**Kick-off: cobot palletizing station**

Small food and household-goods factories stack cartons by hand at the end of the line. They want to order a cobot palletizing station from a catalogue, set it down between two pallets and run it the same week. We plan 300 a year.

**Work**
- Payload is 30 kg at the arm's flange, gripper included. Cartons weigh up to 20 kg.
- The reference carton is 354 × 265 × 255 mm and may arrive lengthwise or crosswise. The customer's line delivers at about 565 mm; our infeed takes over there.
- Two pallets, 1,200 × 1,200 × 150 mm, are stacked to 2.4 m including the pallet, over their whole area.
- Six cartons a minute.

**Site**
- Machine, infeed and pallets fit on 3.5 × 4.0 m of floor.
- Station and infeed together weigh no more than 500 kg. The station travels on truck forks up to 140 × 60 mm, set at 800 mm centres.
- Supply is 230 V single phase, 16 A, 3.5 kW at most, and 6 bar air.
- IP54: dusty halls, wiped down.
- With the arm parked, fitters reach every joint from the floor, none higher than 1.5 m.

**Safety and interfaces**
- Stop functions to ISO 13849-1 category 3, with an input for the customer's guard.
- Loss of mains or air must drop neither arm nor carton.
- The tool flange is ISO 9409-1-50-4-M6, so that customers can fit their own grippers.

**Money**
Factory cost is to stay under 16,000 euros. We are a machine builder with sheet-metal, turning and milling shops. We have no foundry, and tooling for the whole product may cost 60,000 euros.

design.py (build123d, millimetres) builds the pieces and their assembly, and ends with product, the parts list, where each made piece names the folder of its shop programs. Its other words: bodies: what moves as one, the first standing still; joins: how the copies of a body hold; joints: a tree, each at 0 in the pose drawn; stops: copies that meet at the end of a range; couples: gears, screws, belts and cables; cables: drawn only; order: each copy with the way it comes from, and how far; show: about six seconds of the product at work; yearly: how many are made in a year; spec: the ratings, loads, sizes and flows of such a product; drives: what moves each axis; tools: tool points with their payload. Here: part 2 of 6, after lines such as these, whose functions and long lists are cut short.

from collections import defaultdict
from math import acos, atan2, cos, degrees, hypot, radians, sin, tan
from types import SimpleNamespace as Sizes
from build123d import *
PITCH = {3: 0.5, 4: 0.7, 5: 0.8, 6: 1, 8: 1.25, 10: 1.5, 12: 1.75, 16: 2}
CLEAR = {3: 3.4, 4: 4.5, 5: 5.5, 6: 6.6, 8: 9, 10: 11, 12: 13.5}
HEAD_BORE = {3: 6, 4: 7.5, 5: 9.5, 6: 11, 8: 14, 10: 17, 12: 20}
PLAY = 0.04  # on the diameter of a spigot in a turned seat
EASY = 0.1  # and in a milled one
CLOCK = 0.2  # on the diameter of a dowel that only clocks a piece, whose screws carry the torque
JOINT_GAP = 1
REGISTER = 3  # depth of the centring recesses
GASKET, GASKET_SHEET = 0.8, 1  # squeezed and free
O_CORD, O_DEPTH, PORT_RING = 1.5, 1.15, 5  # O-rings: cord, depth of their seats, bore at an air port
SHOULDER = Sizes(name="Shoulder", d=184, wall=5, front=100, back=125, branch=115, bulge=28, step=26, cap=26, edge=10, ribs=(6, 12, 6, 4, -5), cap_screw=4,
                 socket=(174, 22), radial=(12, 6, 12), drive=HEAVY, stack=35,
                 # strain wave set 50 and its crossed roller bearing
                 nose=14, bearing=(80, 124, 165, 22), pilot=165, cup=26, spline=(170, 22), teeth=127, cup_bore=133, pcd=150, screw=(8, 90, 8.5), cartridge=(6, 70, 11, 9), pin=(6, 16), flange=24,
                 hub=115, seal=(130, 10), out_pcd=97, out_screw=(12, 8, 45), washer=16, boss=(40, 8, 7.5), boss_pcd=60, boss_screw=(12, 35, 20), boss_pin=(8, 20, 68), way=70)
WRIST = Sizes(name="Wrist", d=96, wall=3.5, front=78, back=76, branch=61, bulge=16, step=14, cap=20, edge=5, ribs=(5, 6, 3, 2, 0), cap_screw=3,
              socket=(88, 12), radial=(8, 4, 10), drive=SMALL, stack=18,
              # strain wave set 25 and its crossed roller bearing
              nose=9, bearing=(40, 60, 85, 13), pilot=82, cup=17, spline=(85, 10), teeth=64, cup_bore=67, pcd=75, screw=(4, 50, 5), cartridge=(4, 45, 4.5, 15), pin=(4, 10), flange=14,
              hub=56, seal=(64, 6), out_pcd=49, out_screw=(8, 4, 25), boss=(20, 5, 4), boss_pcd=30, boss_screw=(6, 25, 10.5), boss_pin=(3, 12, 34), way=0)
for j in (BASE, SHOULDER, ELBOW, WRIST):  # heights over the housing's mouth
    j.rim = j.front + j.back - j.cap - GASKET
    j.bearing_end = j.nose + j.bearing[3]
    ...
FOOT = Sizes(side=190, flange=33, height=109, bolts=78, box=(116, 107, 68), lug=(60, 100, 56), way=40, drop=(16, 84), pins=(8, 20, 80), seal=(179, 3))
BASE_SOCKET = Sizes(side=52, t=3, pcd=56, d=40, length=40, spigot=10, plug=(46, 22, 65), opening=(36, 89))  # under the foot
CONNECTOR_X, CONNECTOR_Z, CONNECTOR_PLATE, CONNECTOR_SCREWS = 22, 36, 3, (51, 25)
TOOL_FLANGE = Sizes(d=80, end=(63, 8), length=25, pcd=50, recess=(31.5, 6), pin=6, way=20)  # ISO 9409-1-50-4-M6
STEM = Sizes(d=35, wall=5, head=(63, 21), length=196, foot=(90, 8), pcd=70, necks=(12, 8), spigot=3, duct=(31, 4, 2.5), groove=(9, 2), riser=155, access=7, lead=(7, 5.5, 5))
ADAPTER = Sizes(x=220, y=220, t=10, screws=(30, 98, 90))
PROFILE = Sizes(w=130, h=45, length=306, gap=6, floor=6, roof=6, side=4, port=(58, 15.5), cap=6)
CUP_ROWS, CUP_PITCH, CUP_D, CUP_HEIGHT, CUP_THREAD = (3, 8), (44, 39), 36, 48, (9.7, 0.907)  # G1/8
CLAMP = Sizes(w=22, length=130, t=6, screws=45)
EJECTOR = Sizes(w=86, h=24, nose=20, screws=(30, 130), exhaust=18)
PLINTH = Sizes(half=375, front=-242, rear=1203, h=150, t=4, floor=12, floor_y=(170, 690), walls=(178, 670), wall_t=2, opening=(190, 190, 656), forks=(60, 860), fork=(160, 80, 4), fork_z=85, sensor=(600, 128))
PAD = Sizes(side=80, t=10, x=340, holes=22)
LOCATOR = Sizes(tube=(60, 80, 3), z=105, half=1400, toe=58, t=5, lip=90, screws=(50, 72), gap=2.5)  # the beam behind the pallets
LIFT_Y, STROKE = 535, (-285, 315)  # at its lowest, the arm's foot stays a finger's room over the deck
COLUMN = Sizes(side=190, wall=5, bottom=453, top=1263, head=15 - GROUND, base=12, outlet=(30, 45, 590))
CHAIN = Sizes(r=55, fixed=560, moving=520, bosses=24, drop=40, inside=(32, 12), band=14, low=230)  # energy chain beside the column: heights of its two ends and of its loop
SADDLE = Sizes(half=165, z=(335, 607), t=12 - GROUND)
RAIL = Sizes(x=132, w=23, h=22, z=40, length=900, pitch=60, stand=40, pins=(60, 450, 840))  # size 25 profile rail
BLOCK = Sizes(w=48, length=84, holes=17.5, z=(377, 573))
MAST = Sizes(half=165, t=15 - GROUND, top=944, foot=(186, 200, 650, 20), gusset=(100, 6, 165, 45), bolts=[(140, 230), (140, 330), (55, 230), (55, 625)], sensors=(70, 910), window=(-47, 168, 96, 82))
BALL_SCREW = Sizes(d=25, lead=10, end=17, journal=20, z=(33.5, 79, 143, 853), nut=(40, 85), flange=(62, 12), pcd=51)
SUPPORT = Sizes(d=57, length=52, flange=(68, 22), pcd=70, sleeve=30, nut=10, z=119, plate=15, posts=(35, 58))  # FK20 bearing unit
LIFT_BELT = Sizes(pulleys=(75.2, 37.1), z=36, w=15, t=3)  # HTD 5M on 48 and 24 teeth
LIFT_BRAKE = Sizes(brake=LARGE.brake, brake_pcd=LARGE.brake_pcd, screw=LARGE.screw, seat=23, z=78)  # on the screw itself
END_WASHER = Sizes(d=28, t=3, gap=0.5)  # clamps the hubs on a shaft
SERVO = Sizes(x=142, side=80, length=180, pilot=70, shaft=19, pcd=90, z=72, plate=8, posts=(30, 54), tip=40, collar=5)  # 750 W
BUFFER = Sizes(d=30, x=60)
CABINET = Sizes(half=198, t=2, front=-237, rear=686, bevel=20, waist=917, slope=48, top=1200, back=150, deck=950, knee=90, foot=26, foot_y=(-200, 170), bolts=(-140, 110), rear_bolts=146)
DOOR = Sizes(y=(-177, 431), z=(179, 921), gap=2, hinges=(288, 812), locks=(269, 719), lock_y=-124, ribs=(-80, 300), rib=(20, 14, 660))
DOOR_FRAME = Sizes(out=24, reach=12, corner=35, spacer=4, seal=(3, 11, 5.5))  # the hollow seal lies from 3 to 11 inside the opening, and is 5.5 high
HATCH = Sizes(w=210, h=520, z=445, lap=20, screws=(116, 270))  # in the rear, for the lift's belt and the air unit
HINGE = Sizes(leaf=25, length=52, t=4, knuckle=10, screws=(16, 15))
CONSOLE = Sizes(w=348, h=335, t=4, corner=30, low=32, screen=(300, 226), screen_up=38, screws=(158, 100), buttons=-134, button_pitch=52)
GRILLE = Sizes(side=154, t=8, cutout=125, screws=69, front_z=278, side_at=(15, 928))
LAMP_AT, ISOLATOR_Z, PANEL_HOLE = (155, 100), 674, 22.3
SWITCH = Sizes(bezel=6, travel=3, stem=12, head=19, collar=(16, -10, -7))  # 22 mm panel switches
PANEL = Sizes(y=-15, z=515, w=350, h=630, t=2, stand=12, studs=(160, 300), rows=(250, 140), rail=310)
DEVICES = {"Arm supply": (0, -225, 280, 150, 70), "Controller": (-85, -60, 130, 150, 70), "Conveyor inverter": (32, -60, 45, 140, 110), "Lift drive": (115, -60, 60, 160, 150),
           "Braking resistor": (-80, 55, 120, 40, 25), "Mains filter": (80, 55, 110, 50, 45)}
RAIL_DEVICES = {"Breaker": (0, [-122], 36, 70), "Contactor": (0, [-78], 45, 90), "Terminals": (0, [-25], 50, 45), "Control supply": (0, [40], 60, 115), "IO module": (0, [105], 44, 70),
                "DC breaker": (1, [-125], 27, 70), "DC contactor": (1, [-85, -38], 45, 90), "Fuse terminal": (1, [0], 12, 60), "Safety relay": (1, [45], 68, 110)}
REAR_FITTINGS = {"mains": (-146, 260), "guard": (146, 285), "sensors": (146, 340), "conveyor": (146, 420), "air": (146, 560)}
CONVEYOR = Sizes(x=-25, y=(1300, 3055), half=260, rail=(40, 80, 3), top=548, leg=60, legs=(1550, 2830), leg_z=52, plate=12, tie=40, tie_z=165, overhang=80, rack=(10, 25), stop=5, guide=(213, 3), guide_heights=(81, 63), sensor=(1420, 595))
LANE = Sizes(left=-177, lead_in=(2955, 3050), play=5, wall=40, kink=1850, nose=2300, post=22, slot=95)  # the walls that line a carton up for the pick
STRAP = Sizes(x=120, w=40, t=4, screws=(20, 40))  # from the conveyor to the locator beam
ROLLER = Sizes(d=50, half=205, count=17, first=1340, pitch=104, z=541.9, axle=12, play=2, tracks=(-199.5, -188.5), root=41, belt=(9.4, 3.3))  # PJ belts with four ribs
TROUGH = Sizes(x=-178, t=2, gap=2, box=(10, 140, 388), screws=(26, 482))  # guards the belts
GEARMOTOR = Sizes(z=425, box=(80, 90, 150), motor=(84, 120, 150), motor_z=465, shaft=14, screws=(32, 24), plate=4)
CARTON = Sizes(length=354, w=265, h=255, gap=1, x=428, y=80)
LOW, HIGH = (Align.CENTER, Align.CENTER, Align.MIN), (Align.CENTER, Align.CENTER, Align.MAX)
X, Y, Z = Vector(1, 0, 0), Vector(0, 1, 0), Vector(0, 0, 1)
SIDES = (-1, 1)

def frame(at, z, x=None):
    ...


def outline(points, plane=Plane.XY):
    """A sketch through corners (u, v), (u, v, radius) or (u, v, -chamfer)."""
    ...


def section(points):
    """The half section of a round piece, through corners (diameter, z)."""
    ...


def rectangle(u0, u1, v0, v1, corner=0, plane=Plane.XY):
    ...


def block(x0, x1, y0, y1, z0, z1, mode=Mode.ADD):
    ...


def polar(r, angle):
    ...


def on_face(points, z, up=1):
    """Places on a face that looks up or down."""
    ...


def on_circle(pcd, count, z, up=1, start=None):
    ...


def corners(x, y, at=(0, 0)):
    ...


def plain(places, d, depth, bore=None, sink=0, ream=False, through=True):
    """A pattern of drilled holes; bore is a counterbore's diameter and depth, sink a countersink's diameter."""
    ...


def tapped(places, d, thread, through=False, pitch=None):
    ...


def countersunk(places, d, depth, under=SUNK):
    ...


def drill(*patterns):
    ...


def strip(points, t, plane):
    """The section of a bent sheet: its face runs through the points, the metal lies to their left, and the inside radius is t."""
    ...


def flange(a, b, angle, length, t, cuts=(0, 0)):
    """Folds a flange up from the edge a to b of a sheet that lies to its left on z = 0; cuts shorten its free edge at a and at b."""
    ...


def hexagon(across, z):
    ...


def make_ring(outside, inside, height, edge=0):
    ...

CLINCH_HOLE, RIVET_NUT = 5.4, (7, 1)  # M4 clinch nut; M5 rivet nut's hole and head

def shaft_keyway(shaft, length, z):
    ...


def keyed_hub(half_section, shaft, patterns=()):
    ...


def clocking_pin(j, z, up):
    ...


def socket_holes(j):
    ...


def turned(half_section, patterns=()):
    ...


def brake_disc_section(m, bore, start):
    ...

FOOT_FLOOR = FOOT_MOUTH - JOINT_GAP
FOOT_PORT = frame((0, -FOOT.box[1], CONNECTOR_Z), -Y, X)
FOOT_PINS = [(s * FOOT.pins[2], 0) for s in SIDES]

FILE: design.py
def foot_holes():
    """From above, from below and from the front."""
    j = SHOULDER
    seat = FOOT_FLOOR - j.nose
    above = [plain(on_face(corners(FOOT.bolts, FOOT.bolts), FOOT.flange), CLEAR[12], FOOT.flange, (HEAD_BORE[12], 13))]
    below = [plain(on_circle(j.out_pcd, j.out_screw[0], 0, -1), CLEAR[j.out_screw[1]], FOOT_FLOOR + REGISTER, (j.washer + 1, seat)),
             plain(clocking_pin(j, 0, -1), 6, FOOT_FLOOR + REGISTER, ream=True), plain(on_face(FOOT_PINS, 0, -1), FOOT.pins[0] + CLOCK, FOOT.pins[1] / 2 + 0.5, ream=True, through=False),
             tapped(on_circle(BASE_SOCKET.pcd, 4, 0, -1), 4, 9), plain(on_face([(s * CONNECTOR_X, -FOOT.drop[1]) for s in SIDES], 0, -1), FOOT.drop[0], CONNECTOR_Z - FOOT_POCKET[1] + 1)]
    front = [tapped([FOOT_PORT * Pos(x, y) for x, y in corners(*CONNECTOR_SCREWS)], 4, 8)]
    return above, below, front


FOOT_DRAFT = 1.2


def foot_skin():
    """The foot as it is cast: the barrel, the flange, the connector box in front and a lug on the right."""
    lean, (w, front, high), r = tan(radians(FOOT_DRAFT)), FOOT.box, SHOULDER.d / 2 - 0.5
    with BuildPart() as skin:
        Cone(r + FOOT.height * lean, r, FOOT.height, align=LOW)
        extrude(rectangle(-FOOT.side / 2, FOOT.side / 2, -FOOT.side / 2, FOOT.side / 2, 5), FOOT.flange, taper=FOOT_DRAFT)
        extrude(rectangle(-w / 2 - 1, w / 2 + 1, -front - 3, 0, 4), high, taper=FOOT_DRAFT)
        extrude(rectangle(0, FOOT.lug[1], -FOOT.lug[0] / 2, FOOT.lug[0] / 2, 4), FOOT.lug[2], taper=FOOT_DRAFT)
    return skin.part


def make_foot():
    j, seat = SHOULDER, FOOT.height - FOOT.seal[1]
    with BuildPart() as foot:
        add(foot_skin())
        split(bisect_by=Plane(FOOT_PORT), keep=Keep.BOTTOM)
        revolve(section([(0, 0), (FOOT.way, 0), (FOOT.way, FOOT_FLOOR - REGISTER), (j.hub, FOOT_FLOOR - REGISTER), (j.hub, FOOT_FLOOR), (j.socket[0], FOOT_FLOOR),
                         (j.socket[0], seat), (FOOT.seal[0], seat), (FOOT.seal[0], FOOT.height), (0, FOOT.height)]), Axis.Z, mode=Mode.SUBTRACT)
        extrude(foot_pocket(), -FOOT_POCKET[2], mode=Mode.SUBTRACT)
        for patterns in foot_holes():
            drill(*patterns)
    return foot.part


FOOT_POCKET = (42, 23, 36)  # behind the connectors: half width, half height and depth


def foot_pocket():
    return rectangle(-FOOT_POCKET[0], FOOT_POCKET[0], -FOOT_POCKET[1], FOOT_POCKET[1], 7, Plane(FOOT_PORT))


def make_foot_seal():
    """Its lip runs on the face of the shoulder housing's branch."""
    inside, outside, lip = SHOULDER.socket[0] + 0.4, FOOT.seal[0] + 0.2, FOOT.seal[1] + JOINT_GAP + 0.3
    return turned(section([(inside, 0), (outside, 0), (outside, 1.8), (inside + 1.6, 1.8), (outside - 0.4, lip - 0.4), (outside - 1.2, lip), (inside, 2.2)]))


def make_base_socket():
    b = BASE_SOCKET
    with BuildPart() as socket:
        extrude(centred(b.side, b.side, 5), -b.t)
        revolve(section([(0, -b.length), (b.d, -b.length, -1), (b.d, 0), (FOOT.way - 0.2, 0), (FOOT.way - 0.2, b.spigot, -1), (0, b.spigot)]), Axis.Z)
        drill(plain(on_circle(b.pcd, 4, 0), CLEAR[4], b.t))
    return socket.part


def make_base_plug():
    b, (d, top, length) = BASE_SOCKET, BASE_SOCKET.plug
    return turned(section([(0, -b.length), (b.d, -b.length), (b.d, -top), (d, -top, -1), (d, -top - length / 2), (d - 12, -top - length), (0, -top - length)]))


def connector_plate_holes():
    return [plain(on_face(corners(*CONNECTOR_SCREWS), CONNECTOR_PLATE), CLEAR[4], CONNECTOR_PLATE),
            plain(on_face([(s * CONNECTOR_X, 0) for s in SIDES], CONNECTOR_PLATE), 20.25, CONNECTOR_PLATE)]


def make_connector_plate():
    with BuildPart() as plate:
        extrude(rectangle(-FOOT.box[0] / 2, FOOT.box[0] / 2, CONNECTOR_Z - FOOT.box[2], FOOT.box[2] - CONNECTOR_Z, 3), CONNECTOR_PLATE)
        drill(*connector_plate_holes())
    return plate.part


def make_connector():
    return turned(section([(0, -8), (20, -8), (20, 0), (30, 0), (30, 5), (26, 5), (26, 14), (32, 14, -1), (32, 34, -1), (27, 34), (27, 50), (20, 58), (20, 68, -2), (0, 68)]))


def tool_flange_section():
    t, (socket, deep) = TOOL_FLANGE, WRIST.socket
    return section([(socket, 0, -0.5), (WRIST.d - 1, 0, -0.5), (WRIST.d - 1, -deep - 2, -1), (t.d, -deep - 2), (t.d, t.end[1] - t.length, -1), (t.end[0], t.end[1] - t.length), (t.end[0], -t.length, -1), (t.recess[0], -t.length, -0.5),
                    (t.recess[0], t.recess[1] - t.length), (t.way, t.recess[1] - t.length, -1), (t.way, -deep, -1), (socket, -deep)])


def tool_flange_holes():
    t, floor = TOOL_FLANGE, TOOL_FLANGE.length - WRIST.socket[1]
    return [tapped(on_circle(t.pcd, 4, -t.length, -1), 6, floor, True), plain(on_face([(t.pcd / 2, 0)], -t.length, -1), t.pin, 8, ream=True, through=False), socket_holes(WRIST)]


def make_tool_flange():
    return turned(tool_flange_section(), tool_flange_holes())


# ---------------------------------------------------------------- gripper
def stem_head_section():
    """A neck takes the weld away from the screws and the shoulder; its spigot backs the butt joint."""
    (d, h), end, spigot = STEM.head, STEM.head[1] + STEM.necks[0], STEM.d - 2 * STEM.wall - 0.2
    return section([(TOOL_FLANGE.way, 4), (TOOL_FLANGE.recess[0] - PLAY, 4, -0.5), (TOOL_FLANGE.recess[0] - PLAY, 0), (d, 0, -0.5), (d, -h, -1), (STEM.d, -h, 2),
                    (STEM.d, -end), (spigot, -end), (spigot, -end - STEM.spigot, -0.5), (TOOL_FLANGE.way, -end - STEM.spigot)])


def stem_head_holes():
    h = STEM.head[1]
    return [plain(on_circle(TOOL_FLANGE.pcd, 4, -h, -1), CLEAR[6], h, (10.5, 11)), plain(on_face([(TOOL_FLANGE.pcd / 2, 0)], 0), TOOL_FLANGE.pin + EASY, 8, ream=True, through=False)]


def make_stem_head():
    return turned(stem_head_section(), stem_head_holes())


def stem_length():
    return STEM.length - STEM.head[1] - STEM.foot[1] - sum(STEM.necks)


def make_stem():
    return make_ring(STEM.d, STEM.d - 2 * STEM.wall, stem_length())


AIR_Y, SENSOR_Y = -4, 7.5  # the air inlet and the carton sensor, inside the stem
PROFILE_X = (PROFILE.w + PROFILE.gap) / 2
DUCT_ENDS = [(s * STEM.duct[0], AIR_Y) for s in SIDES]
LEAD_WAYS = [[(s * x, STEM.lead[1]) for x in (STEM.lead[0], STEM.duct[0])] for s in SIDES]  # from the stem to each ejector
STEM_NECK = STEM.foot[1] + STEM.necks[1]


def stem_foot_section():
    (d, h), spigot = STEM.foot, STEM.d - 2 * STEM.wall - 0.2
    return section([(0, 0), (d, 0, -0.5), (d, h, -1), (STEM.d, h, 3), (STEM.d, STEM_NECK), (spigot, STEM_NECK), (spigot, STEM_NECK + STEM.spigot, -0.5), (0, STEM_NECK + STEM.spigot)])


def access_holes(t):
    """For a straight driver, under the screws of the stem's head."""
    return plain(on_circle(TOOL_FLANGE.pcd, 4, t), STEM.access, t)


def stem_foot_holes():
    top = STEM_NECK + STEM.spigot
    return [countersunk(on_circle(STEM.pcd, 4, STEM.foot[1]), 6, STEM.foot[1], 0), access_holes(STEM.foot[1]), plain(on_face([(0, AIR_Y)], top), 5 - PITCH[5], top - STEM.duct[2]),
            tapped(on_face([(0, AIR_Y)], top), 5, 8), plain(on_face([(0, SENSOR_Y)], top), 7.4, top), plain(on_face([near for near, _ in LEAD_WAYS], top), STEM.lead[2], top)]


def make_stem_foot():
    half, width, depth = STEM.duct
    with BuildPart() as foot:
        add(turned(stem_foot_section(), stem_foot_holes()))
        with BuildSketch(), Locations((0, AIR_Y)):
            SlotCenterToCenter(2 * half, width)  # shares the air between the two ejectors
        extrude(amount=depth, mode=Mode.SUBTRACT)
        with BuildSketch(), Locations((0, AIR_Y)):
            SlotCenterToCenter(2 * half, STEM.groove[0] + STEM.groove[1])  # for its O-ring
            SlotCenterToCenter(2 * half, STEM.groove[0] - STEM.groove[1], mode=Mode.SUBTRACT)
        extrude(amount=O_DEPTH, mode=Mode.SUBTRACT)
        with BuildSketch():
            for (x, y), far in LEAD_WAYS:
                SlotCenterPoint(((x + far[0]) / 2, y), far, width)
        extrude(amount=STEM.lead[2], mode=Mode.SUBTRACT)
    return foot.part


def adapter_screws():
    inner, outer, y = ADAPTER.screws
    return corners(inner, y) + corners(outer, y)


def adapter_holes():
    t = ADAPTER.t
    return [tapped(on_circle(STEM.pcd, 4, t), 6, t, True), countersunk(on_face(adapter_screws(), t), 5, t, 0), tapped(on_face([(0, SENSOR_Y)], t), 5, t, True),
            plain(on_face(DUCT_ENDS + [far for _, far in LEAD_WAYS], t), STEM.duct[1], t), access_holes(t)]


def ring_seats(points, z, up):
    return plain(on_face(points, z, up), PORT_RING + 2 * O_CORD, O_DEPTH, through=False)


def make_adapter():
    with BuildPart() as plate:
        extrude(rectangle(-ADAPTER.x / 2, ADAPTER.x / 2, -ADAPTER.y / 2, ADAPTER.y / 2, 8), ADAPTER.t)
        drill(*adapter_holes(), ring_seats(DUCT_ENDS, 0, -1))
    return plate.part


def profile_outlines():
    """The extrusion's outside, with a groove along each flank, and its vacuum chamber."""
    p = PROFILE
    w, h, wall, boss = p.w / 2, p.h / 2, p.w / 2 - p.side, p.port[0] - 5
    flank = [(w - 1.5, -h), (w, 1.5 - h), (w, -4), (w - 1.5, -3), (w - 1.5, 3), (w, 4), (w, h - 1.5), (w - 1.5, h)]
    room = [(boss, p.floor - h), (boss, 5 - p.port[1]), (wall, 8 - p.port[1]), (wall, p.port[1] - 8), (boss, p.port[1] - 5), (boss, h - p.roof)]
    return [half + [(-x, z) for x, z in half[::-1]] for half in (flank, room)]


def cup_points():
    return [((i - (CUP_ROWS[0] - 1) / 2) * CUP_PITCH[0], (k - (CUP_ROWS[1] - 1) / 2) * CUP_PITCH[1]) for i in range(CUP_ROWS[0]) for k in range(CUP_ROWS[1])]


CLAMP_X = PROFILE.w / 2 - CLAMP.w / 2


def profile_holes(side):
    """In the floor, the roof and the two ends of the left or the right profile."""
    p, h = PROFILE, PROFILE.h / 2
    mine = [(x - side * PROFILE_X, y) for x, y in adapter_screws() if x * side > 0]
    roof = [tapped(on_face(mine, h), 5, p.roof, True), tapped(on_face([(side * (CLAMP_X - 6), s * CLAMP.screws) for s in SIDES], h), 4, p.roof, True),
            plain(on_face([(side * (STEM.duct[0] - PROFILE_X), y) for y in (AIR_Y, STEM.lead[1])], h), STEM.duct[1], p.roof), countersunk(on_face([(0, y) for y in EJECTOR.screws], h), 4, p.roof, 0.2)]
    ends = [tapped([frame((x, s * p.length / 2, z), Y * s) for x, z in corners(*p.port) for s in SIDES], 4, 12)]
    return [tapped(on_face(cup_points(), -h, -1), CUP_THREAD[0], p.floor, True, CUP_THREAD[1])], roof, ends


def make_profile(side):
    outside, room = profile_outlines()
    with BuildPart() as profile:
        extrude(outline(outside, Plane.XZ), PROFILE.length / 2, both=True)
        extrude(outline(room, Plane.XZ), PROFILE.length / 2, both=True, mode=Mode.SUBTRACT)
        for patterns in profile_holes(side):
            drill(*patterns)
    return profile.part


EJECTOR_Z = PROFILE.h / 2 - PROFILE.roof - EJECTOR.h / 2


def end_cap_holes():
    return [countersunk(on_face(corners(*PROFILE.port), PROFILE.cap), 4, PROFILE.cap, 0)]


def make_end_cap(exhaust=False):
    with BuildPart() as cap:
        extrude(rectangle(-PROFILE.w / 2 - 1, PROFILE.w / 2 + 1, -PROFILE.h / 2 - 1, PROFILE.h / 2 + 1, 3), PROFILE.cap)
        drill(*end_cap_holes())
        if exhaust:
            drill(plain(on_face([(0, EJECTOR_Z)], PROFILE.cap), EJECTOR.exhaust + 0.4, PROFILE.cap))
    return cap.part


def make_end_gasket():
    with BuildPart() as gasket:
        extrude(rectangle(-PROFILE.w / 2, PROFILE.w / 2, -PROFILE.h / 2, PROFILE.h / 2, 2), GASKET_SHEET)
        drill(plain(on_face(corners(*PROFILE.port), GASKET_SHEET), CLEAR[4], GASKET_SHEET),
              plain(on_face([(0, EJECTOR_Z)], GASKET_SHEET), EJECTOR.exhaust - 0.6, GASKET_SHEET))  # a lip round the exhaust
    return gasket.part


def clamp_holes():
    return [countersunk(on_face([(-6, s * CLAMP.screws) for s in SIDES], CLAMP.t), 4, CLAMP.t, 0)]


def make_clamp():
    with BuildPart() as clamp:
        extrude(rectangle(-CLAMP.w / 2 - 1, CLAMP.w / 2, -CLAMP.length / 2, CLAMP.length / 2, 3), CLAMP.t)
        drill(*clamp_holes())
    return clamp.part


def ejector_holes():
    return tapped(on_face([(0, y) for y in EJECTOR.screws], EJECTOR.h / 2), 4, 7)


EJECTOR_PORTS = [(s * (PROFILE_X - STEM.duct[0]), AIR_Y) for s in SIDES]  # the profile's roof shuts the one that isn't fed
EJECTOR_SOCKETS = [(x, STEM.lead[1]) for x, _ in EJECTOR_PORTS]


def make_ejector():
    """Drawn while it sucks, with its supply and non-return valves open."""
    e, end, port = EJECTOR, PROFILE.length / 2, PROFILE_X - STEM.duct[0]
    with BuildPart() as ejector:
        block(-e.w / 2, e.w / 2, -e.nose, end, -e.h / 2, e.h / 2)
        with Locations(frame((0, end, 0), Y)):
            Cylinder(e.exhaust / 2, PROFILE.cap + GASKET, align=LOW)
        drill(ejector_holes(), plain(on_face(EJECTOR_PORTS, e.h / 2), 4, e.h / 2 + 2), plain([frame((-port, AIR_Y, 0), -X)], 4, 2 * port),
              ring_seats(EJECTOR_PORTS + EJECTOR_SOCKETS, e.h / 2, 1), plain(on_face(EJECTOR_SOCKETS, e.h / 2), 4, 6), plain(on_face([(0, 10)], -e.h / 2, -1), 10, e.h / 2),
              plain([frame((0, end + PROFILE.cap + GASKET, 0), Y)], 6, end + PROFILE.cap + 10))
    return ejector.part


def make_suction_cup():
    d, h = CUP_D, CUP_HEIGHT
    outside = [(CUP_THREAD[0], PROFILE.floor), (CUP_THREAD[0], 0), (17, 0), (17, -12), (21, -15), (d, -22), (23, -28), (d, -34), (23, -40), (d, -h)]
    inside = [(d - 3, -h), (19, -40), (d - 6, -34), (19, -28), (d - 6, -22), (17, -17), (5, -14), (5, PROFILE.floor)]
    return turned(section(outside + inside))


def make_air_riser():
    return turned(section([(3, -6), (5, -6), (5, 0), (8, 0), (8, STEM.riser), (5, STEM.riser), (5, STEM.riser - 7), (3, STEM.riser - 7)]))


def make_push_fitting():
    return turned(section([(3, -5), (5, -5), (5, 0), (11, 0), (11, 18, -1), (6, 18), (6, 6), (3, 6)]))


def make_long_sensor():
    return turned(section([(0, -55), (12, -55, -0.5), (12, 0, -0.5), (0, 0)]))


def make_barrel_sensor(d, thread, body):
    return turned(section([(0, -thread), (d, -thread), (d, 0), (d + 2, 0), (d + 2, body, -0.5), (0, body)]))


# ---------------------------------------------------------------- plates and tubes
def plate(sketch, t, patterns=(), windows=()):
    with BuildPart() as piece:
        extrude(sketch, t)
        for window in windows:
            extrude(window, t, mode=Mode.SUBTRACT)
        drill(*patterns)
    return piece.part


def centred(w, h, corner=0, at=(0, 0), plane=Plane.XY):
    return rectangle(at[0] - w / 2, at[0] + w / 2, at[1] - h / 2, at[1] + h / 2, corner, plane)


def make_box_tube(w, h, wall, length, patterns=()):
    with BuildPart() as tube:
        extrude(centred(w, h, 1.5 * wall), length)
        extrude(centred(w - 2 * wall, h - 2 * wall, 0.5 * wall), length, mode=Mode.SUBTRACT)
        drill(*patterns)
    return tube.part


# ---------------------------------------------------------------- plinth
CABINET_BOLTS = [(s * (CABINET.half - 16), y) for s in SIDES for y in CABINET.bolts] + [(s * CABINET.rear_bolts, CABINET.rear + 16) for s in SIDES]


def plinth_holes():
    p = PLINTH
    return [plain(on_face(CABINET_BOLTS, p.h), CLEAR[6], p.t), tapped([frame((s * p.half, *p.sensor), X * s) for s in SIDES], 12, p.t, True, 1)]


def make_plinth_deck():
    p = PLINTH
    with BuildPart() as deck:
        extrude(strip([(p.half, 0), (p.half, p.h), (-p.half, p.h), (-p.half, 0)], p.t, Plane.XZ.offset(p.t - p.rear)), p.rear - p.front - 2 * p.t)
        extrude(rectangle(-p.opening[0], p.opening[0], *p.opening[1:], 6, Plane.XY.offset(p.h)), -p.t, mode=Mode.SUBTRACT)
        for y in p.forks:
            extrude(centred(p.fork[0] - 2 * p.fork[2], p.fork[1] - 2 * p.fork[2], 2, (y, p.fork_z), Plane.YZ), p.half, both=True, mode=Mode.SUBTRACT)
        drill(*plinth_holes())
    return deck.part


def make_plinth_end():
    p = PLINTH
    return plate(outline([(-p.half, 0), (p.half, 0), (p.half, p.h, 2 * p.t), (-p.half, p.h, 2 * p.t)]), p.t)


MAST_BOLTS = [(s * x, y) for s in SIDES for x, y in MAST.bolts]


def plinth_floor_holes():
    return [tapped(on_face(MAST_BOLTS, PLINTH.floor), 10, PLINTH.floor, True)]


def make_plinth_floor():
    p = PLINTH
    return plate(rectangle(p.t - p.half, p.half - p.t, *p.floor_y, 3), p.floor, plinth_floor_holes())


def make_plinth_wall():
    """Stands across the plinth, on its floor plate, and shuts the room under the cabinet."""
    p = PLINTH
    x, top = p.half - p.t, p.h - p.t
    return plate(outline([(-x, p.floor), (x, p.floor), (x, top, p.t), (-x, top, p.t)]), p.wall_t)


def pad_holes():
    return [tapped(on_face(corners(PAD.holes, PAD.holes), PAD.t), 8, PAD.t, True)]


def make_pad():
    return plate(centred(PAD.side, PAD.side, 8), PAD.t, pad_holes())


STRAP_SCREWS = [(CONVEYOR.x + s * STRAP.x, PLINTH.rear + y) for s in SIDES for y in STRAP.screws]
LOCATOR_Y, STRAP_Z = PLINTH.rear + LOCATOR.tube[0] / 2, LOCATOR.z + LOCATOR.tube[1] / 2 + RIVET_NUT[1]
LOCATOR_SCREWS = [(s * (LOCATOR.half - x), LOCATOR_Y) for s in SIDES for x in LOCATOR.screws]


def locator_holes():
    k = LOCATOR
    return [plain([frame((y - LOCATOR_Y, k.tube[1] / 2, x + k.half), Y) for x, y in STRAP_SCREWS + LOCATOR_SCREWS], RIVET_NUT[0], k.tube[2])]


def make_locator_beam():
    return make_box_tube(*LOCATOR.tube, 2 * LOCATOR.half, locator_holes())


def make_locator_foot():
    """Its lip is screwed onto the beam's end, and its toe takes a floor anchor."""
    k, top = LOCATOR, STRAP_Z + LOCATOR.t
    with BuildPart() as foot:
        extrude(strip([(-k.lip, STRAP_Z), (k.gap, STRAP_Z), (k.gap, 0), (k.toe, 0)], k.t, Plane.XZ), k.tube[0] / 2, both=True)
        drill(plain(on_face([(k.toe - 20, 0)], k.t), CLEAR[12], k.t), plain(on_face([(-x, 0) for x in k.screws], top), CLEAR[5], k.t))
    return foot.part


# ---------------------------------------------------------------- lift
MAST_Y = LIFT_Y - COLUMN.side / 2 - SADDLE.t - RAIL.stand  # the face that carries the rails
MAST_Z = PLINTH.floor + MAST.foot[3]
RAIL_SCREWS = [RAIL.pitch * (k + 0.5) for k in range(RAIL.length // RAIL.pitch)]
STOP_Z, STOP_T, STOP_SCREWS = SADDLE.z[1] + STROKE[1], 20, (-45, -20, 20, 45)
SERVO_POSTS, BEARING_POSTS = corners(*SERVO.posts, (SERVO.x, LIFT_Y)), corners(*SUPPORT.posts, (0, LIFT_Y))
BUFFER_AT = [(s * BUFFER.x, MAST_Y + RAIL.stand + SADDLE.t / 2) for s in SIDES]
BUFFER_HEIGHT = SADDLE.z[0] + STROKE[0] - MAST_Z
RAIL_PINS = [(s * (RAIL.x - RAIL.w / 2 - 3), RAIL.z + z) for s in SIDES for z in RAIL.pins]  # each rail is pushed against three
# Each keyed shaft: its diameter, and the key's length and start
SCREW_KEY, SERVO_KEY, GEARMOTOR_KEY = (BALL_SCREW.end, 40, LIFT_BELT.z), (SERVO.shaft, 20, LIFT_BELT.z - SERVO.z), (GEARMOTOR.shaft, 20, -5)


def mast_holes():
    t = MAST.t
    return [tapped(on_face([(s * RAIL.x, RAIL.z + z) for s in SIDES for z in RAIL_SCREWS], t), 6, t, True),
            plain(on_face([(x, STOP_Z + STOP_T / 2) for x in STOP_SCREWS], t), CLEAR[8], t), tapped(on_face([(0, z) for z in MAST.sensors], t), 12, t, True, 1),
            plain(on_face(RAIL_PINS, t), 6, t, ream=True)]


def make_mast():
    windows = [centred(130, 190, 40, (0, z)) for z in (250, 490, 730)]
    return plate(rectangle(-MAST.half, MAST.half, MAST_Z, MAST.top, 2), MAST.t, mast_holes(), windows)


def mast_foot_holes():
    t = MAST.foot[3]
    return [plain(on_face(MAST_BOLTS, t), CLEAR[10], t), tapped(on_face(SERVO_POSTS + BEARING_POSTS + BUFFER_AT, t), 8, t, True)]


def make_mast_foot():
    """The pulleys hang in its window, which leaves the belt a way round their flanges."""
    (half, front, rear, t), (left, right, wide, narrow) = MAST.foot, MAST.window
    window = outline([(x, LIFT_Y + w / 2, 25) for x, w in ((left, -wide), (right, -narrow), (right, narrow), (left, wide))])
    return plate(rectangle(-half, half, front, rear, 10), t, mast_foot_holes(), [window])


def make_gusset():
    _, t, low, high = MAST.gusset
    return plate(outline([(0, 0), (0, MAST.top - MAST_Z - 20), (-high, MAST.top - MAST_Z - 20, 5), (-low, 40, 20), (-low, 0)]), t)


def stop_holes():
    return [tapped([frame((x, 0, STOP_T / 2), -Y) for x in STOP_SCREWS], 8, 18)]


def make_lift_stop():
    return plate(rectangle(-58, 58, 0, RAIL.stand + SADDLE.t - 2, 2), STOP_T, stop_holes())


def make_rail():
    r = RAIL
    flank = [(r.w / 2, 0), (r.w / 2, 6), (r.w / 2 - 3, 9), (r.w / 2 - 3, 13), (r.w / 2, 16), (r.w / 2, r.h)]
    with BuildPart() as rail:
        extrude(outline(flank + [(-x, z) for x, z in flank[::-1]], Plane.XZ), -r.length)
        drill(plain(on_face([(0, y) for y in RAIL_SCREWS], r.h), 7, r.h, (HEAD_BORE[6], 9)))
    return rail.part


def block_holes():
    return tapped(on_face(corners(BLOCK.holes, BLOCK.holes), RAIL.stand), 6, 8)


def make_block():
    r, w = RAIL, RAIL.w / 2 + 0.03
    flank = [(BLOCK.w / 2, r.stand), (BLOCK.w / 2, 6), (w, 6), (w - 3, 9), (w - 3, 13), (w, 16), (w, r.h + 0.03)]
    with BuildPart() as carriage:
        extrude(outline(flank + [(-x, z) for x, z in flank[::-1]], Plane.XZ), BLOCK.length / 2, both=True)
        drill(block_holes())
    return carriage.part


def column_holes():
    d, y, z = COLUMN.outlet
    return [plain([frame((-COLUMN.side / 2, y, z - COLUMN.bottom - COLUMN.base), -X)], d, COLUMN.wall)]


def make_column():
    c = COLUMN
    return make_box_tube(c.side, c.side, c.wall, c.top - c.head - c.bottom - c.base, column_holes())


def column_head_holes():
    t = COLUMN.head
    return [tapped(on_face(corners(FOOT.bolts, FOOT.bolts), t), 12, t, True), plain(on_face(FOOT_PINS, t), FOOT.pins[0], FOOT.pins[1] / 2, ream=True, through=False)]

def make_column_head():
    c, (half, front) = COLUMN, BASE_SOCKET.opening
    return plate(centred(c.side, c.side, 1.5 * c.wall), c.head, column_head_holes(), [rectangle(-half, half, -front, half, 8)])


def nut_screws(z, up):
    return on_face([polar(BALL_SCREW.pcd / 2, a) for a in (0, 45, 135, 180, 225, 315)], z, up)


def column_base_holes():
    return [tapped(nut_screws(COLUMN.base, 1), 6, COLUMN.base, True)]


def make_column_base():
    c = COLUMN
    return plate(centred(c.side, c.side, 1.5 * c.wall), c.base, [*column_base_holes(), plain(on_face([(0, 0)], c.base), BALL_SCREW.nut[0] + 0.4, c.base)])


BLOCKS_AT = [(s * RAIL.x, z) for s in SIDES for z in BLOCK.z]


def saddle_holes():
    return [plain(on_face([p for at in BLOCKS_AT for p in corners(BLOCK.holes, BLOCK.holes, at)], SADDLE.t), CLEAR[6], SADDLE.t)]


def make_saddle():
    return plate(rectangle(-SADDLE.half, SADDLE.half, *SADDLE.z, 6), SADDLE.t, saddle_holes())


def end_hole(z):
    return tapped(on_face([(0, 0)], z, -1), 6, 16)


def make_ball_screw():
    b, (tip, journal, shoulder, top) = BALL_SCREW, BALL_SCREW.z
    with BuildPart() as screw:
        revolve(section([(0, tip), (b.end, tip, -0.5), (b.end, journal), (b.journal, journal, -0.5), (b.journal, shoulder), (b.d, shoulder), (b.d, top, -1.5), (0, top)]), Axis.Z)
        shaft_keyway(*SCREW_KEY)
        drill(end_hole(tip))
    return screw.part


def make_ball_nut():
    b = BALL_SCREW
    (d, length), (flange_d, t) = b.nut, b.flange
    return turned(section([(b.d + 0.1, -t), (flange_d, -t), (flange_d, 0), (d, 0), (d, length - t, -1), (b.d + 0.1, length - t)]), [plain(nut_screws(0, 1), CLEAR[6], t)])


def support_holes():
    return plain(on_circle(SUPPORT.pcd, 4, SUPPORT.flange[1]), CLEAR[6], SUPPORT.flange[1], (HEAD_BORE[6], 10))


def make_support_housing():
    s, (side, high) = SUPPORT, SUPPORT.flange
    low, bore = high - s.length, s.sleeve + 0.06
    with BuildPart() as housing:
        extrude(centred(side, side, 6), high)
        Cylinder(s.d / 2, -low, align=HIGH)
        revolve(section([(0, low), (bore, low), (bore, 0), (s.sleeve + 8, 0), (s.sleeve + 8, 14), (bore, 14), (bore, high), (0, high)]), Axis.Z, mode=Mode.SUBTRACT)
        drill(support_holes())
    return housing.part


def make_support_inner():
    """The inner rings, their collars and the lock nut as one."""
    d, bore, low, top = SUPPORT.sleeve, BALL_SCREW.journal, BALL_SCREW.z[1] - SUPPORT.z, BALL_SCREW.z[2] - SUPPORT.z
    return turned(section([(bore, low), (d, low), (d, 0.03), (d + 7.9, 0.03), (d + 7.9, 13.97), (d, 13.97), (d, top), (bore, top)]))


def brake_screws(z):
    return on_circle(LIFT_BRAKE.brake_pcd, 3, z)


def brake_mount_section():
    """It sits on the bearing unit's barrel."""
    d, bore, h = LIFT_BRAKE.brake[0], SUPPORT.d + EASY, SUPPORT.z - SUPPORT.plate - LIFT_BRAKE.z
    return section([(bore, 0, -0.5), (d, 0, -0.5), (d, h, -0.5), (bore, h, -0.5)])


def brake_mount_holes():
    h = SUPPORT.z - SUPPORT.plate - LIFT_BRAKE.z
    return [plain(brake_screws(h), CLEAR[LIFT_BRAKE.screw], h)]


def make_brake_mount():
    return turned(brake_mount_section(), brake_mount_holes())


def make_lift_brake_disc():
    return keyed_hub(brake_disc_section(LIFT_BRAKE, BALL_SCREW.end + 0.03, LIFT_BRAKE.z - BALL_SCREW.z[1]), BALL_SCREW.end)


def bearing_plate_holes():
    return [tapped(on_circle(SUPPORT.pcd, 4, SUPPORT.plate), 6, SUPPORT.plate, True), plain(on_face(corners(*SUPPORT.posts), SUPPORT.plate), 11, SUPPORT.plate),  # room to line the screw up with its nut
            tapped(brake_screws(SUPPORT.plate), LIFT_BRAKE.screw, SUPPORT.plate, True)]


def make_bearing_plate():
    s = SUPPORT
    return plate(centred(2 * s.posts[0] + 30, 2 * s.posts[1] + 30, 6), s.plate, [*bearing_plate_holes(), plain(on_face([(0, 0)], s.plate), s.d + 0.5, s.plate)])


# Heights of each pulley's hub, from its end washer to the brake's hub or the servo's collar
SCREW_HUB = (BALL_SCREW.z[0] - END_WASHER.gap, LIFT_BRAKE.z - LIFT_BRAKE.brake[1] - 0.5)
SERVO_HUB = (SERVO.z - SERVO.tip - END_WASHER.gap, SERVO.z - SERVO.collar)


def make_pulley(d, shaft, hub):
    """A flanged timing pulley; its teeth lie within the plain rim."""
    w, bore, (low, high) = LIFT_BELT.w + 1, shaft + 0.03, (z - LIFT_BELT.z for z in hub)
    return keyed_hub(section([(bore, low), (bore + 12, low), (bore + 12, -2), (d + 7, -2), (d + 7, -1), (d, -1), (d, w), (d + 7, w), (d + 7, w + 1), (bore + 12, w + 1), (bore + 12, high), (bore, high)]), shaft)


def make_belt(pulleys, span, w, t):
    """Its teeth or ribs are left out."""
    with BuildPart() as belt:
        for grown, mode in ((t, Mode.ADD), (0, Mode.SUBTRACT)):
            big, small = (d / 2 + grown for d in pulleys)
            turn = degrees(atan2((span**2 - (big - small) ** 2) ** 0.5, big - small))
            a, b = Vector(*polar(big, turn)), Vector(*polar(small, turn)) + X * span
            with BuildSketch() as loop:
                with BuildLine():
                    Line(a, b)
                    ThreePointArc(b, (span + small, 0), (b.X, -b.Y))
                    Line((b.X, -b.Y), (a.X, -a.Y))
                    ThreePointArc((a.X, -a.Y), (-big, 0), a)
                make_face()
            extrude(loop.sketch, w, dir=Z, mode=mode)
    return belt.part


def make_servo_case():
    s = SERVO
    with BuildPart() as case:
        extrude(centred(s.side, s.side, 5), 10)
        extrude(centred(s.side, s.side, -25), s.length)
        Cylinder(s.pilot / 2, 3, align=HIGH)
        drill(plain(on_circle(s.pcd, 4, 10), CLEAR[6], 10), plain(on_face([(0, 0)], -3, -1), s.shaft + 0.06, 123))
        with Locations((0, 0, 25)):
            Cylinder(22.5, 80, align=LOW, mode=Mode.SUBTRACT)
    return case.part


def make_servo_rotor():
    d, low, collar = SERVO.shaft, -SERVO.tip, -SERVO.collar
    with BuildPart() as rotor:
        revolve(section([(0, low), (d, low, -0.5), (d, collar), (d + 6, collar), (d + 6, -3.03), (d, -3.03), (d, 25.03), (44, 25.03), (44, 104.97), (d, 104.97), (d, 118), (0, 118)]), Axis.Z)
        shaft_keyway(*SERVO_KEY)
        drill(end_hole(low))
    return rotor.part


def servo_plate_holes():
    return [tapped(on_circle(SERVO.pcd, 4, SERVO.plate), 6, SERVO.plate, True)]


def make_servo_plate():
    s = SERVO
    slots = [centred(CLEAR[8] + 5, CLEAR[8], 4, at) for at in corners(*s.posts)]  # to tension the belt
    return plate(centred(s.side + 6, 2 * s.posts[1] + 24, 6), s.plate, [*servo_plate_holes(), plain(on_face([(0, 0)], s.plate), s.pilot + 0.3, s.plate)], slots)


def make_buffer():
    return turned(section([(0, -12), (8, -12), (8, 0), (BUFFER.d, 0), (BUFFER.d, BUFFER_HEIGHT, 3), (0, BUFFER_HEIGHT)]))


# ---------------------------------------------------------------- cabinet
SLOPE_TOP = CABINET.front + (CABINET.top - CABINET.waist) / tan(radians(CABINET.slope))
UP_SLOPE = Vector(0, *polar(1, CABINET.slope))
CONSOLE_PLACE = frame(Vector(0, CABINET.front, CABINET.waist) + UP_SLOPE * (CONSOLE.low + CONSOLE.h / 2), X.cross(UP_SLOPE), X)
BUTTONS = [((k - 2) * CONSOLE.button_pitch, CONSOLE.buttons) for k in range(5)]
SCREEN_SCREWS = corners(*CONSOLE.screws, (0, CONSOLE.screen_up))
DECK_LINE = [(CABINET.rear, CABINET.deck), (CABINET.back + CABINET.knee, CABINET.deck), (CABINET.back, CABINET.deck + CABINET.knee), (CABINET.back, CABINET.top)]
HINGE_Y = DOOR.y[1] - DOOR.gap / 2


def hinge_screws(side):
    return [(HINGE_Y + side * HINGE.screws[0], z + s * HINGE.screws[1]) for z in DOOR.hinges for s in SIDES]


def clinch_holes(points, t):
    return [plain(on_face(points, t), CLINCH_HOLE, t)]


def make_cabinet_side(left):
    """Its outer face lies on z = 0; the bevels of the front and of the slope, and the foot, are folded inward."""
    c, t, floor = CABINET, CABINET.t, PLINTH.h
    setback = 2 * t * tan(radians(22.5))
    inset, leg, up = c.bevel + setback, c.bevel * 2**0.5 - setback, Vector(*polar(1, c.slope))
    mitre = tan(radians(45 - c.slope / 2))
    waist = Vector(c.front + inset, c.waist - inset * mitre)
    peak = Vector(SLOPE_TOP + inset / sin(radians(c.slope)), c.top)
    slope_ends, front_ends = (peak - up * 3, waist + up * 1.5), (waist - Y * 1.5, Vector(waist.X, floor))
    a, b = c.foot_y
    foot = [(a - t, floor), (a - t, floor + 3 * t), (a, floor + 3 * t), (a, floor + 2 * t), (b, floor + 2 * t), (b, floor + 3 * t), (b + t, floor + 3 * t), (b + t, floor)]
    relief = [slope_ends[1], slope_ends[1] + Vector(up.Y, -up.X) * t, front_ends[0] + X * t, front_ends[0]]
    with BuildPart() as side:
        extrude(outline([(waist.X, floor), *foot, (c.rear, floor), (*DECK_LINE[0], 2 * t), *DECK_LINE[1:], (peak.X, peak.Y), *[(p.X, p.Y) for p in relief]]), t)
        reach = (c.bevel - 1) * mitre
        flange(*map(tuple, slope_ends), 45, leg, t, (c.bevel / tan(radians(c.slope)) - 0.5, -reach))
        flange(*map(tuple, front_ends), 45, leg, t, (-reach, 0))
        flange((a, floor + 2 * t), (b, floor + 2 * t), 90, c.foot - 2 * t, t)
        drill(plain([frame((y, floor, 16), -Y) for y in c.bolts], CLEAR[8], t))
        if left:
            extrude(rectangle(*DOOR.y, *DOOR.z, 1), t, mode=Mode.SUBTRACT)
            drill(plain(on_face(hinge_screws(1), t), CLEAR[4], t))
        else:
            extrude(centred(GRILLE.cutout, GRILLE.cutout, 2, GRILLE.side_at), t, mode=Mode.SUBTRACT)
            drill(plain(on_face(corners(GRILLE.screws, GRILLE.screws, GRILLE.side_at), t), CLEAR[4], t))
            mirror(about=Plane.XY, mode=Mode.REPLACE)
    return side.part


def screen_window(plane=Plane.XY):
    return centred(*CONSOLE.screen, 3, (0, CONSOLE.screen_up), plane)


def console_holes(z, t):
    return plain(on_face(BUTTONS, z), PANEL_HOLE, t)


FRONT_PLACE = frame((0, CABINET.front, 0), -Y, X)


def make_cabinet_front():
    c, t = CABINET, CABINET.t
    half = c.half - c.bevel - 1.5
    with BuildPart() as front:
        extrude(strip([(c.back - t, c.top), (SLOPE_TOP, c.top), (c.front, c.waist), (c.front, PLINTH.h)], t, Plane.YZ), half, both=True)
        for s in SIDES:
            wing = [(s * half, SLOPE_TOP + 4), (s * (c.half - t), SLOPE_TOP + 32), (s * (c.half - t), c.back - t), (s * half, c.back - t)]
            extrude(outline(wing, Plane.XY.offset(c.top - t)), t)
        extrude(screen_window(Plane(CONSOLE_PLACE)), -t, mode=Mode.SUBTRACT)
        extrude(centred(GRILLE.cutout, GRILLE.cutout, 2, (0, GRILLE.front_z), Plane(FRONT_PLACE)), -t, mode=Mode.SUBTRACT)
        drill(plain([CONSOLE_PLACE * Pos(p) for p in BUTTONS] + [FRONT_PLACE * Pos(0, ISOLATOR_Z)] + on_face([(s * LAMP_AT[0], LAMP_AT[1]) for s in SIDES], c.top), PANEL_HOLE, t),
              plain([CONSOLE_PLACE * Pos(p) for p in SCREEN_SCREWS] + [FRONT_PLACE * Pos(p) for p in corners(GRILLE.screws, GRILLE.screws, (0, GRILLE.front_z))], CLEAR[4], t))
    return front.part


def rear_place(name):
    x, z = REAR_FITTINGS[name]
    return frame((x, CABINET.rear, z), Y, -X)


HATCH_PLACE = frame((0, CABINET.rear, HATCH.z), Y, -X)
HATCH_SCREWS = corners(*HATCH.screws) + corners(HATCH.screws[0], HATCH.screws[1] / 3)


def hatch_holes():
    return [plain([HATCH_PLACE * Pos(p) for p in HATCH_SCREWS], CLINCH_HOLE, CABINET.t)]


def make_hatch(t, windows=()):
    return plate(centred(HATCH.w + 2 * HATCH.lap, HATCH.h + 2 * HATCH.lap, 6), t, [plain(on_face(HATCH_SCREWS, t), CLEAR[4], t)], windows)


def make_hatch_gasket():
    return make_hatch(GASKET_SHEET, [centred(HATCH.w, HATCH.h, 6)])


def make_column_wiper():
    return plate(centred(COLUMN.side + 26, COLUMN.side + 26, 15), CABINET.t, windows=[centred(COLUMN.side - 0.6, COLUMN.side - 0.6, 1.5 * COLUMN.wall - 0.3)])


def make_cabinet_deck():
    c, t = CABINET, CABINET.t
    with BuildPart() as deck:
        extrude(strip([(c.rear + c.foot, PLINTH.h + t), (c.rear, PLINTH.h + t), *DECK_LINE], t, Plane.YZ), c.half - t, both=True)
        extrude(centred(COLUMN.side + 5, COLUMN.side + 5, 10, (0, LIFT_Y), Plane.XY.offset(c.deck)), -t, mode=Mode.SUBTRACT)
        extrude(centred(HATCH.w, HATCH.h, 6, plane=Plane(HATCH_PLACE)), -t, mode=Mode.SUBTRACT)
        drill(plain([rear_place(name) for name in REAR_FITTINGS], 20.3, t), plain(on_face(CABINET_BOLTS[-2:], PLINTH.h + t), CLEAR[8], t), *hatch_holes())
    return deck.part


def door_opening(inset, corner=1):
    return rectangle(DOOR.y[0] + inset, DOOR.y[1] - inset, DOOR.z[0] + inset, DOOR.z[1] - inset, corner)


def make_door():
    t = CABINET.t
    return plate(door_opening(DOOR.gap), t, [*clinch_holes(hinge_screws(-1), t), plain(on_face([(DOOR.lock_y, z) for z in DOOR.locks], t), 19.3, t)])


def make_door_rib():
    w, h, length = DOOR.rib
    with BuildPart() as rib:
        extrude(strip([(0, h), (0, 0), (w, 0)], CABINET.t, Plane.XZ), length / 2, both=True)
    return rib.part


def make_door_frame(stop):
    """Behind the side lie a spacer and on it the stop, which carries the seal."""
    f, t = DOOR_FRAME, CABINET.t if stop else DOOR_FRAME.spacer
    holes = clinch_holes(hinge_screws(1), t) if stop else [plain(on_face(hinge_screws(1), t), CLEAR[4], t)]
    return plate(door_opening(-f.out, -f.corner), t, holes, [door_opening(f.reach * stop, 2)])


def make_door_seal():
    """A hollow D, drawn square and by its outside only."""
    near, far, free = DOOR_FRAME.seal
    return plate(door_opening(near, 3), free, windows=[door_opening(far, 2)])


def make_hinge_leaf(fixed):
    """The pin lies along y, a knuckle's radius over the panel."""
    h, r, s = HINGE, HINGE.knuckle / 2, 1 if fixed else -1
    spans = [(-h.length / 2, -9), (9, h.length / 2)] if fixed else [(-8.95, 8.95)]
    with BuildPart() as leaf:
        block(s * (r + 0.5), s * h.leaf, -h.length / 2, h.length / 2, 0, h.t)
        for a, b in spans:
            block(0, s * (r + 1), a, b, 0, h.t)
            with Locations(frame((0, a, r), Y)):
                Cylinder(r, b - a, align=LOW)
        with Locations(frame((0, 0, r), Y)):
            Cylinder(2, h.length) if fixed else Cylinder(2.03, h.length, mode=Mode.SUBTRACT)
        drill(countersunk(on_face([(s * h.screws[0], k * h.screws[1]) for k in SIDES], h.t), 4, h.t, 0))
    return leaf.part


def make_lock_barrel():
    t = CABINET.t
    return turned(section([(9.06, -t - 1.95), (26, -t - 1.95), (26, -t), (19, -t), (19, 6), (14.1, 6), (14.1, 0), (9.06, 0)]))


def make_lock_cam():
    behind, half = -2 * CABINET.t - DOOR_FRAME.spacer, 15
    with BuildPart() as cam:
        revolve(section([(0, behind - 3), (9, behind - 3), (9, 0.03), (14, 0.03), (14, 5), (0, 5)]), Axis.Z)
        extrude(outline([(-10, -9, 5), (DOOR.lock_y - DOOR.y[0] - 2, -half, 3), (DOOR.lock_y - DOOR.y[0] - 2, half, 3), (-10, 9, 5)], Plane.XY.offset(behind)), -3)
        for s in SIDES:  # ramps of 10 degrees draw the door onto its seal
            extrude(outline([(s * 2, behind), (s * half, behind), (s * half, behind - (half - 2) * tan(radians(10)))], Plane.YZ.offset(15)), 50, dir=X, mode=Mode.SUBTRACT)
        block(-1.2, 1.2, -4, 4, 2, 5, Mode.SUBTRACT)
    return cam.part


def console_plate_holes():
    return [tapped(on_face(SCREEN_SCREWS, CONSOLE.t), 4, CONSOLE.t, True)]


def make_console_plate():
    c = CONSOLE
    return plate(centred(c.w, c.h, c.corner), c.t, [*console_plate_holes(), console_holes(c.t, c.t)], [screen_window()])


def make_screen():
    (w, h), at, back = CONSOLE.screen, (0, CONSOLE.screen_up), -CABINET.t
    with BuildPart() as screen:
        extrude(centred(w - 0.6, h - 0.6, 3, at, Plane.XY.offset(back)), CONSOLE.t - back)
        extrude(centred(w + 30, h + 10, 4, at, Plane.XY.offset(back)), -4)
        extrude(centred(w - 20, h - 20, 4, at, Plane.XY.offset(back)), -42)
        drill(plain(on_face(SCREEN_SCREWS, back), CLEAR[4], 4))
    return screen.part


BEZEL_TOP, ISOLATOR_NECK = CABINET.t + CONSOLE.t + SWITCH.bezel, CABINET.t + 8  # over the sheet's inner face


def make_panel_body(size, depth, neck, travel=None):
    """The part of a panel device that stands behind the sheet, with its threaded neck; a switch has room for its stem."""
    with BuildPart() as body:
        extrude(centred(*size, 3), -depth)
        Cylinder(11, neck, align=LOW)
        if travel is not None:
            (d, low, high), bore = SWITCH.collar, SWITCH.stem + 0.1
            revolve(section([(0, low - travel), (d + 0.1, low - travel), (d + 0.1, high), (bore, high), (bore, neck - travel - 0.5), (SWITCH.head + 0.4, neck - travel - 0.5),
                             (SWITCH.head + 0.4, neck), (0, neck)]), Axis.Z, mode=Mode.SUBTRACT)
    return body.part


def make_switch_stem(top, head=()):
    (d, low, high), stem = SWITCH.collar, SWITCH.stem
    return turned(section([(0, low), (d, low), (d, high), (stem, high), (stem, top), *(head or [(0, top)])]))


def make_bezel(d, thread, height):
    return turned(section([(thread, 0), (d, 0), (d, height, -1.5), (thread, height)]))


def make_button():
    return make_switch_stem(BEZEL_TOP, [(SWITCH.head, BEZEL_TOP), (SWITCH.head, BEZEL_TOP + 2.5, 1), (0, BEZEL_TOP + 2.5)])


def make_selector_knob():
    with BuildPart() as knob:
        add(make_button())
        extrude(centred(6, 17, 2, plane=Plane.XY.offset(BEZEL_TOP)), 14)
    return knob.part


def make_mushroom():
    return turned(section([(0, 8), (SWITCH.stem, 8), (SWITCH.stem, 0), (SWITCH.head, 0), (SWITCH.head, 6), (40, 8), (40, 19, 8), (0, 21)]))


def make_isolator_plate():
    return plate(centred(64, 64, 6), 8, [plain(on_face([(0, 0)], 8), 22, 8)])


def make_isolator_knob():
    with BuildPart() as knob:
        revolve(section([(0, 0), (48, 0), (46, 14, 2), (0, 14)]), Axis.Z)
        extrude(centred(14, 46, 3), 42)
        Cylinder(SWITCH.stem / 2 - 0.01, 8, align=LOW, mode=Mode.SUBTRACT)
    return knob.part


def make_lamp_base():
    return make_bezel(47, 22, 18)


def make_lamp_dome():
    return turned(section([(46, 0), (46, 29, 22), (0, 29), (0, 27), (42, 27, 20), (42, 0)]))


def grille_holes():
    return tapped(on_face(corners(GRILLE.screws, GRILLE.screws), 0, -1), 4, 5)


def make_filter_fan():
    g = GRILLE
    with BuildPart() as fan:
        extrude(centred(g.side, g.side, 4), g.t)
        extrude(centred(g.cutout - 1, g.cutout - 1, 4), -45)
        revolve(section([(0, -45), (116, -45), (116, 3), (0, 3)]), Axis.Z, mode=Mode.SUBTRACT)
        for k in range(-6, 7):
            louvre = [(10.5 * k - 4, g.t), (10.5 * k + 2.5, g.t), (10.5 * k + 5, 2), (10.5 * k - 1, 2)]
            extrude(outline(louvre, Plane.YZ), g.screws - 4, both=True, mode=Mode.SUBTRACT)
        block(-60, 60, -3, 3, -45, -41)  # the strut that carries the motor
        revolve(section([(0, -45), (50, -45), (50, -15, 4), (0, -15)]), Axis.Z)
        drill(grille_holes())
    return fan.part


def device_screws(w, at=(0, 0)):
    return [(at[0] + s * (w / 2 + 7), at[1]) for s in SIDES]


def rail_screws():
    return [(s * (PANEL.rail / 2 - 7), y) for y in PANEL.rows for s in SIDES]


def panel_holes():
    return clinch_holes([p for x, y, w, *_ in DEVICES.values() for p in device_screws(w, (x, y))] + rail_screws(), PANEL.t)


def make_panel():
    p = PANEL
    return plate(centred(p.w, p.h, 5), p.t, [*panel_holes(), plain(on_face(corners(*p.studs), p.t), CLEAR[6], p.t)])


def make_device(name):
    _, _, w, h, depth = DEVICES[name]
    with BuildPart() as device:
        extrude(centred(w, h, 3), depth)
        extrude(centred(w + 28, h - 10, 2), 2)
        drill(plain(on_face(device_screws(w), 2), CLEAR[4], 2))
    return device.part


def make_din_rail():
    half = [(13.5, 0), (13.5, 6.5), (17.5, 6.5), (17.5, 7.5), (12.5, 7.5), (12.5, 1)]  # EN 60715, 35 x 7.5
    with BuildPart() as rail:
        extrude(outline(half + [(-y, z) for y, z in half[::-1]], Plane.YZ), PANEL.rail / 2, both=True)
        drill(plain(on_face([(x, 0) for x, _ in rail_screws()[:2]], 1), CLEAR[4], 1))
    return rail.part


def make_rail_device(name):
    _, _, w, depth = RAIL_DEVICES[name]
    half = [(17.5, 7.5), (17.5, 6.5), (17, 6.5), (18.5, 3), (45, 3), (45, 0.6 * depth), (24, 0.6 * depth), (24, depth)]
    with BuildPart() as device:
        extrude(outline(half + [(-y, z) for y, z in half[::-1]], Plane.YZ), w / 2, both=True)
    return device.part


def make_gland():
    with BuildPart() as gland:
        extrude(hexagon(24, 0), 6)
        revolve(section([(0, -10), (20, -10), (20, 0), (22, 0), (22, 28, 5), (0, 28)]), Axis.Z)
        drill(plain(on_face([(0, 0)], 28), 11, 38))
    return gland.part


CHAIN_REACH = (CABINET.half - CABINET.t - COLUMN.side / 2) / 2 - PANEL.stand  # from either boss to the chain's middle


def make_cleat():
    """An end bracket of the energy chain; the lines pass through its window."""
    (w, h), low, top = CHAIN.inside, -CHAIN.drop, -15
    with BuildPart() as cleat:
        extrude(rectangle(-11, 11, low, CHAIN.bosses + 10, 2), 3)
        extrude(rectangle(-11, 11, low, top, 2), CHAIN_REACH + w / 2 + CHAIN.band)
        block(-h / 2, h / 2, low, top, CHAIN_REACH - w / 2, CHAIN_REACH + w / 2, Mode.SUBTRACT)
        drill(plain(on_face([(0, 0), (0, CHAIN.bosses)], 3), CLEAR[6], 3))
    return cleat.part


def make_grommet():
    d, t = COLUMN.outlet[0], COLUMN.wall
    return turned(section([(d - 5, 2), (d + 5, 2, -1), (d + 5, 0), (d, 0), (d, -t), (d + 2, -t), (d, -t - 2), (d - 5, -t - 2)]))


def air_unit_hole():
    return tapped(on_face([(0, 0)], 0), 20, 10, pitch=1.5)


def make_air_unit():
    with BuildPart() as unit:
        block(-22, 22, -25, 60, -40, 0)
        with Locations(frame((0, -25, -20), -Y)):
            Cylinder(17, 60, align=LOW)
        drill(air_unit_hole())
    return unit.part


# ---------------------------------------------------------------- conveyor
ROLLERS_Y = [ROLLER.first + k * ROLLER.pitch for k in range(ROLLER.count)]
RAIL_X = CONVEYOR.half - CONVEYOR.rail[0] / 2
CONVEYOR_LENGTH = CONVEYOR.y[1] - CONVEYOR.y[0]
GUIDE_SCREWS = [CONVEYOR_LENGTH * (k + 0.5) / 4 for k in range(4)]
GUIDE_Z, LID_Z = CONVEYOR.top + RIVET_NUT[1], ROLLER.z + ROLLER.d / 2 + TROUGH.gap
LEG_LENGTH = CONVEYOR.top - CONVEYOR.rail[1] - CONVEYOR.leg_z - CONVEYOR.plate
LANE_RIGHT, FUNNEL_Z = LANE.left + CARTON.w + LANE.play, GUIDE_Z + LANE.post
FUNNEL_SCREWS = [(RAIL_X, CONVEYOR.y[0] + y) for y in GUIDE_SCREWS[:2]]


def conveyor_rail_holes():
    return [plain([frame((0, CONVEYOR.rail[1] / 2, z), Y) for z in GUIDE_SCREWS], RIVET_NUT[0], CONVEYOR.rail[2])]


def make_conveyor_rail():
    return make_box_tube(*CONVEYOR.rail, CONVEYOR_LENGTH, conveyor_rail_holes())
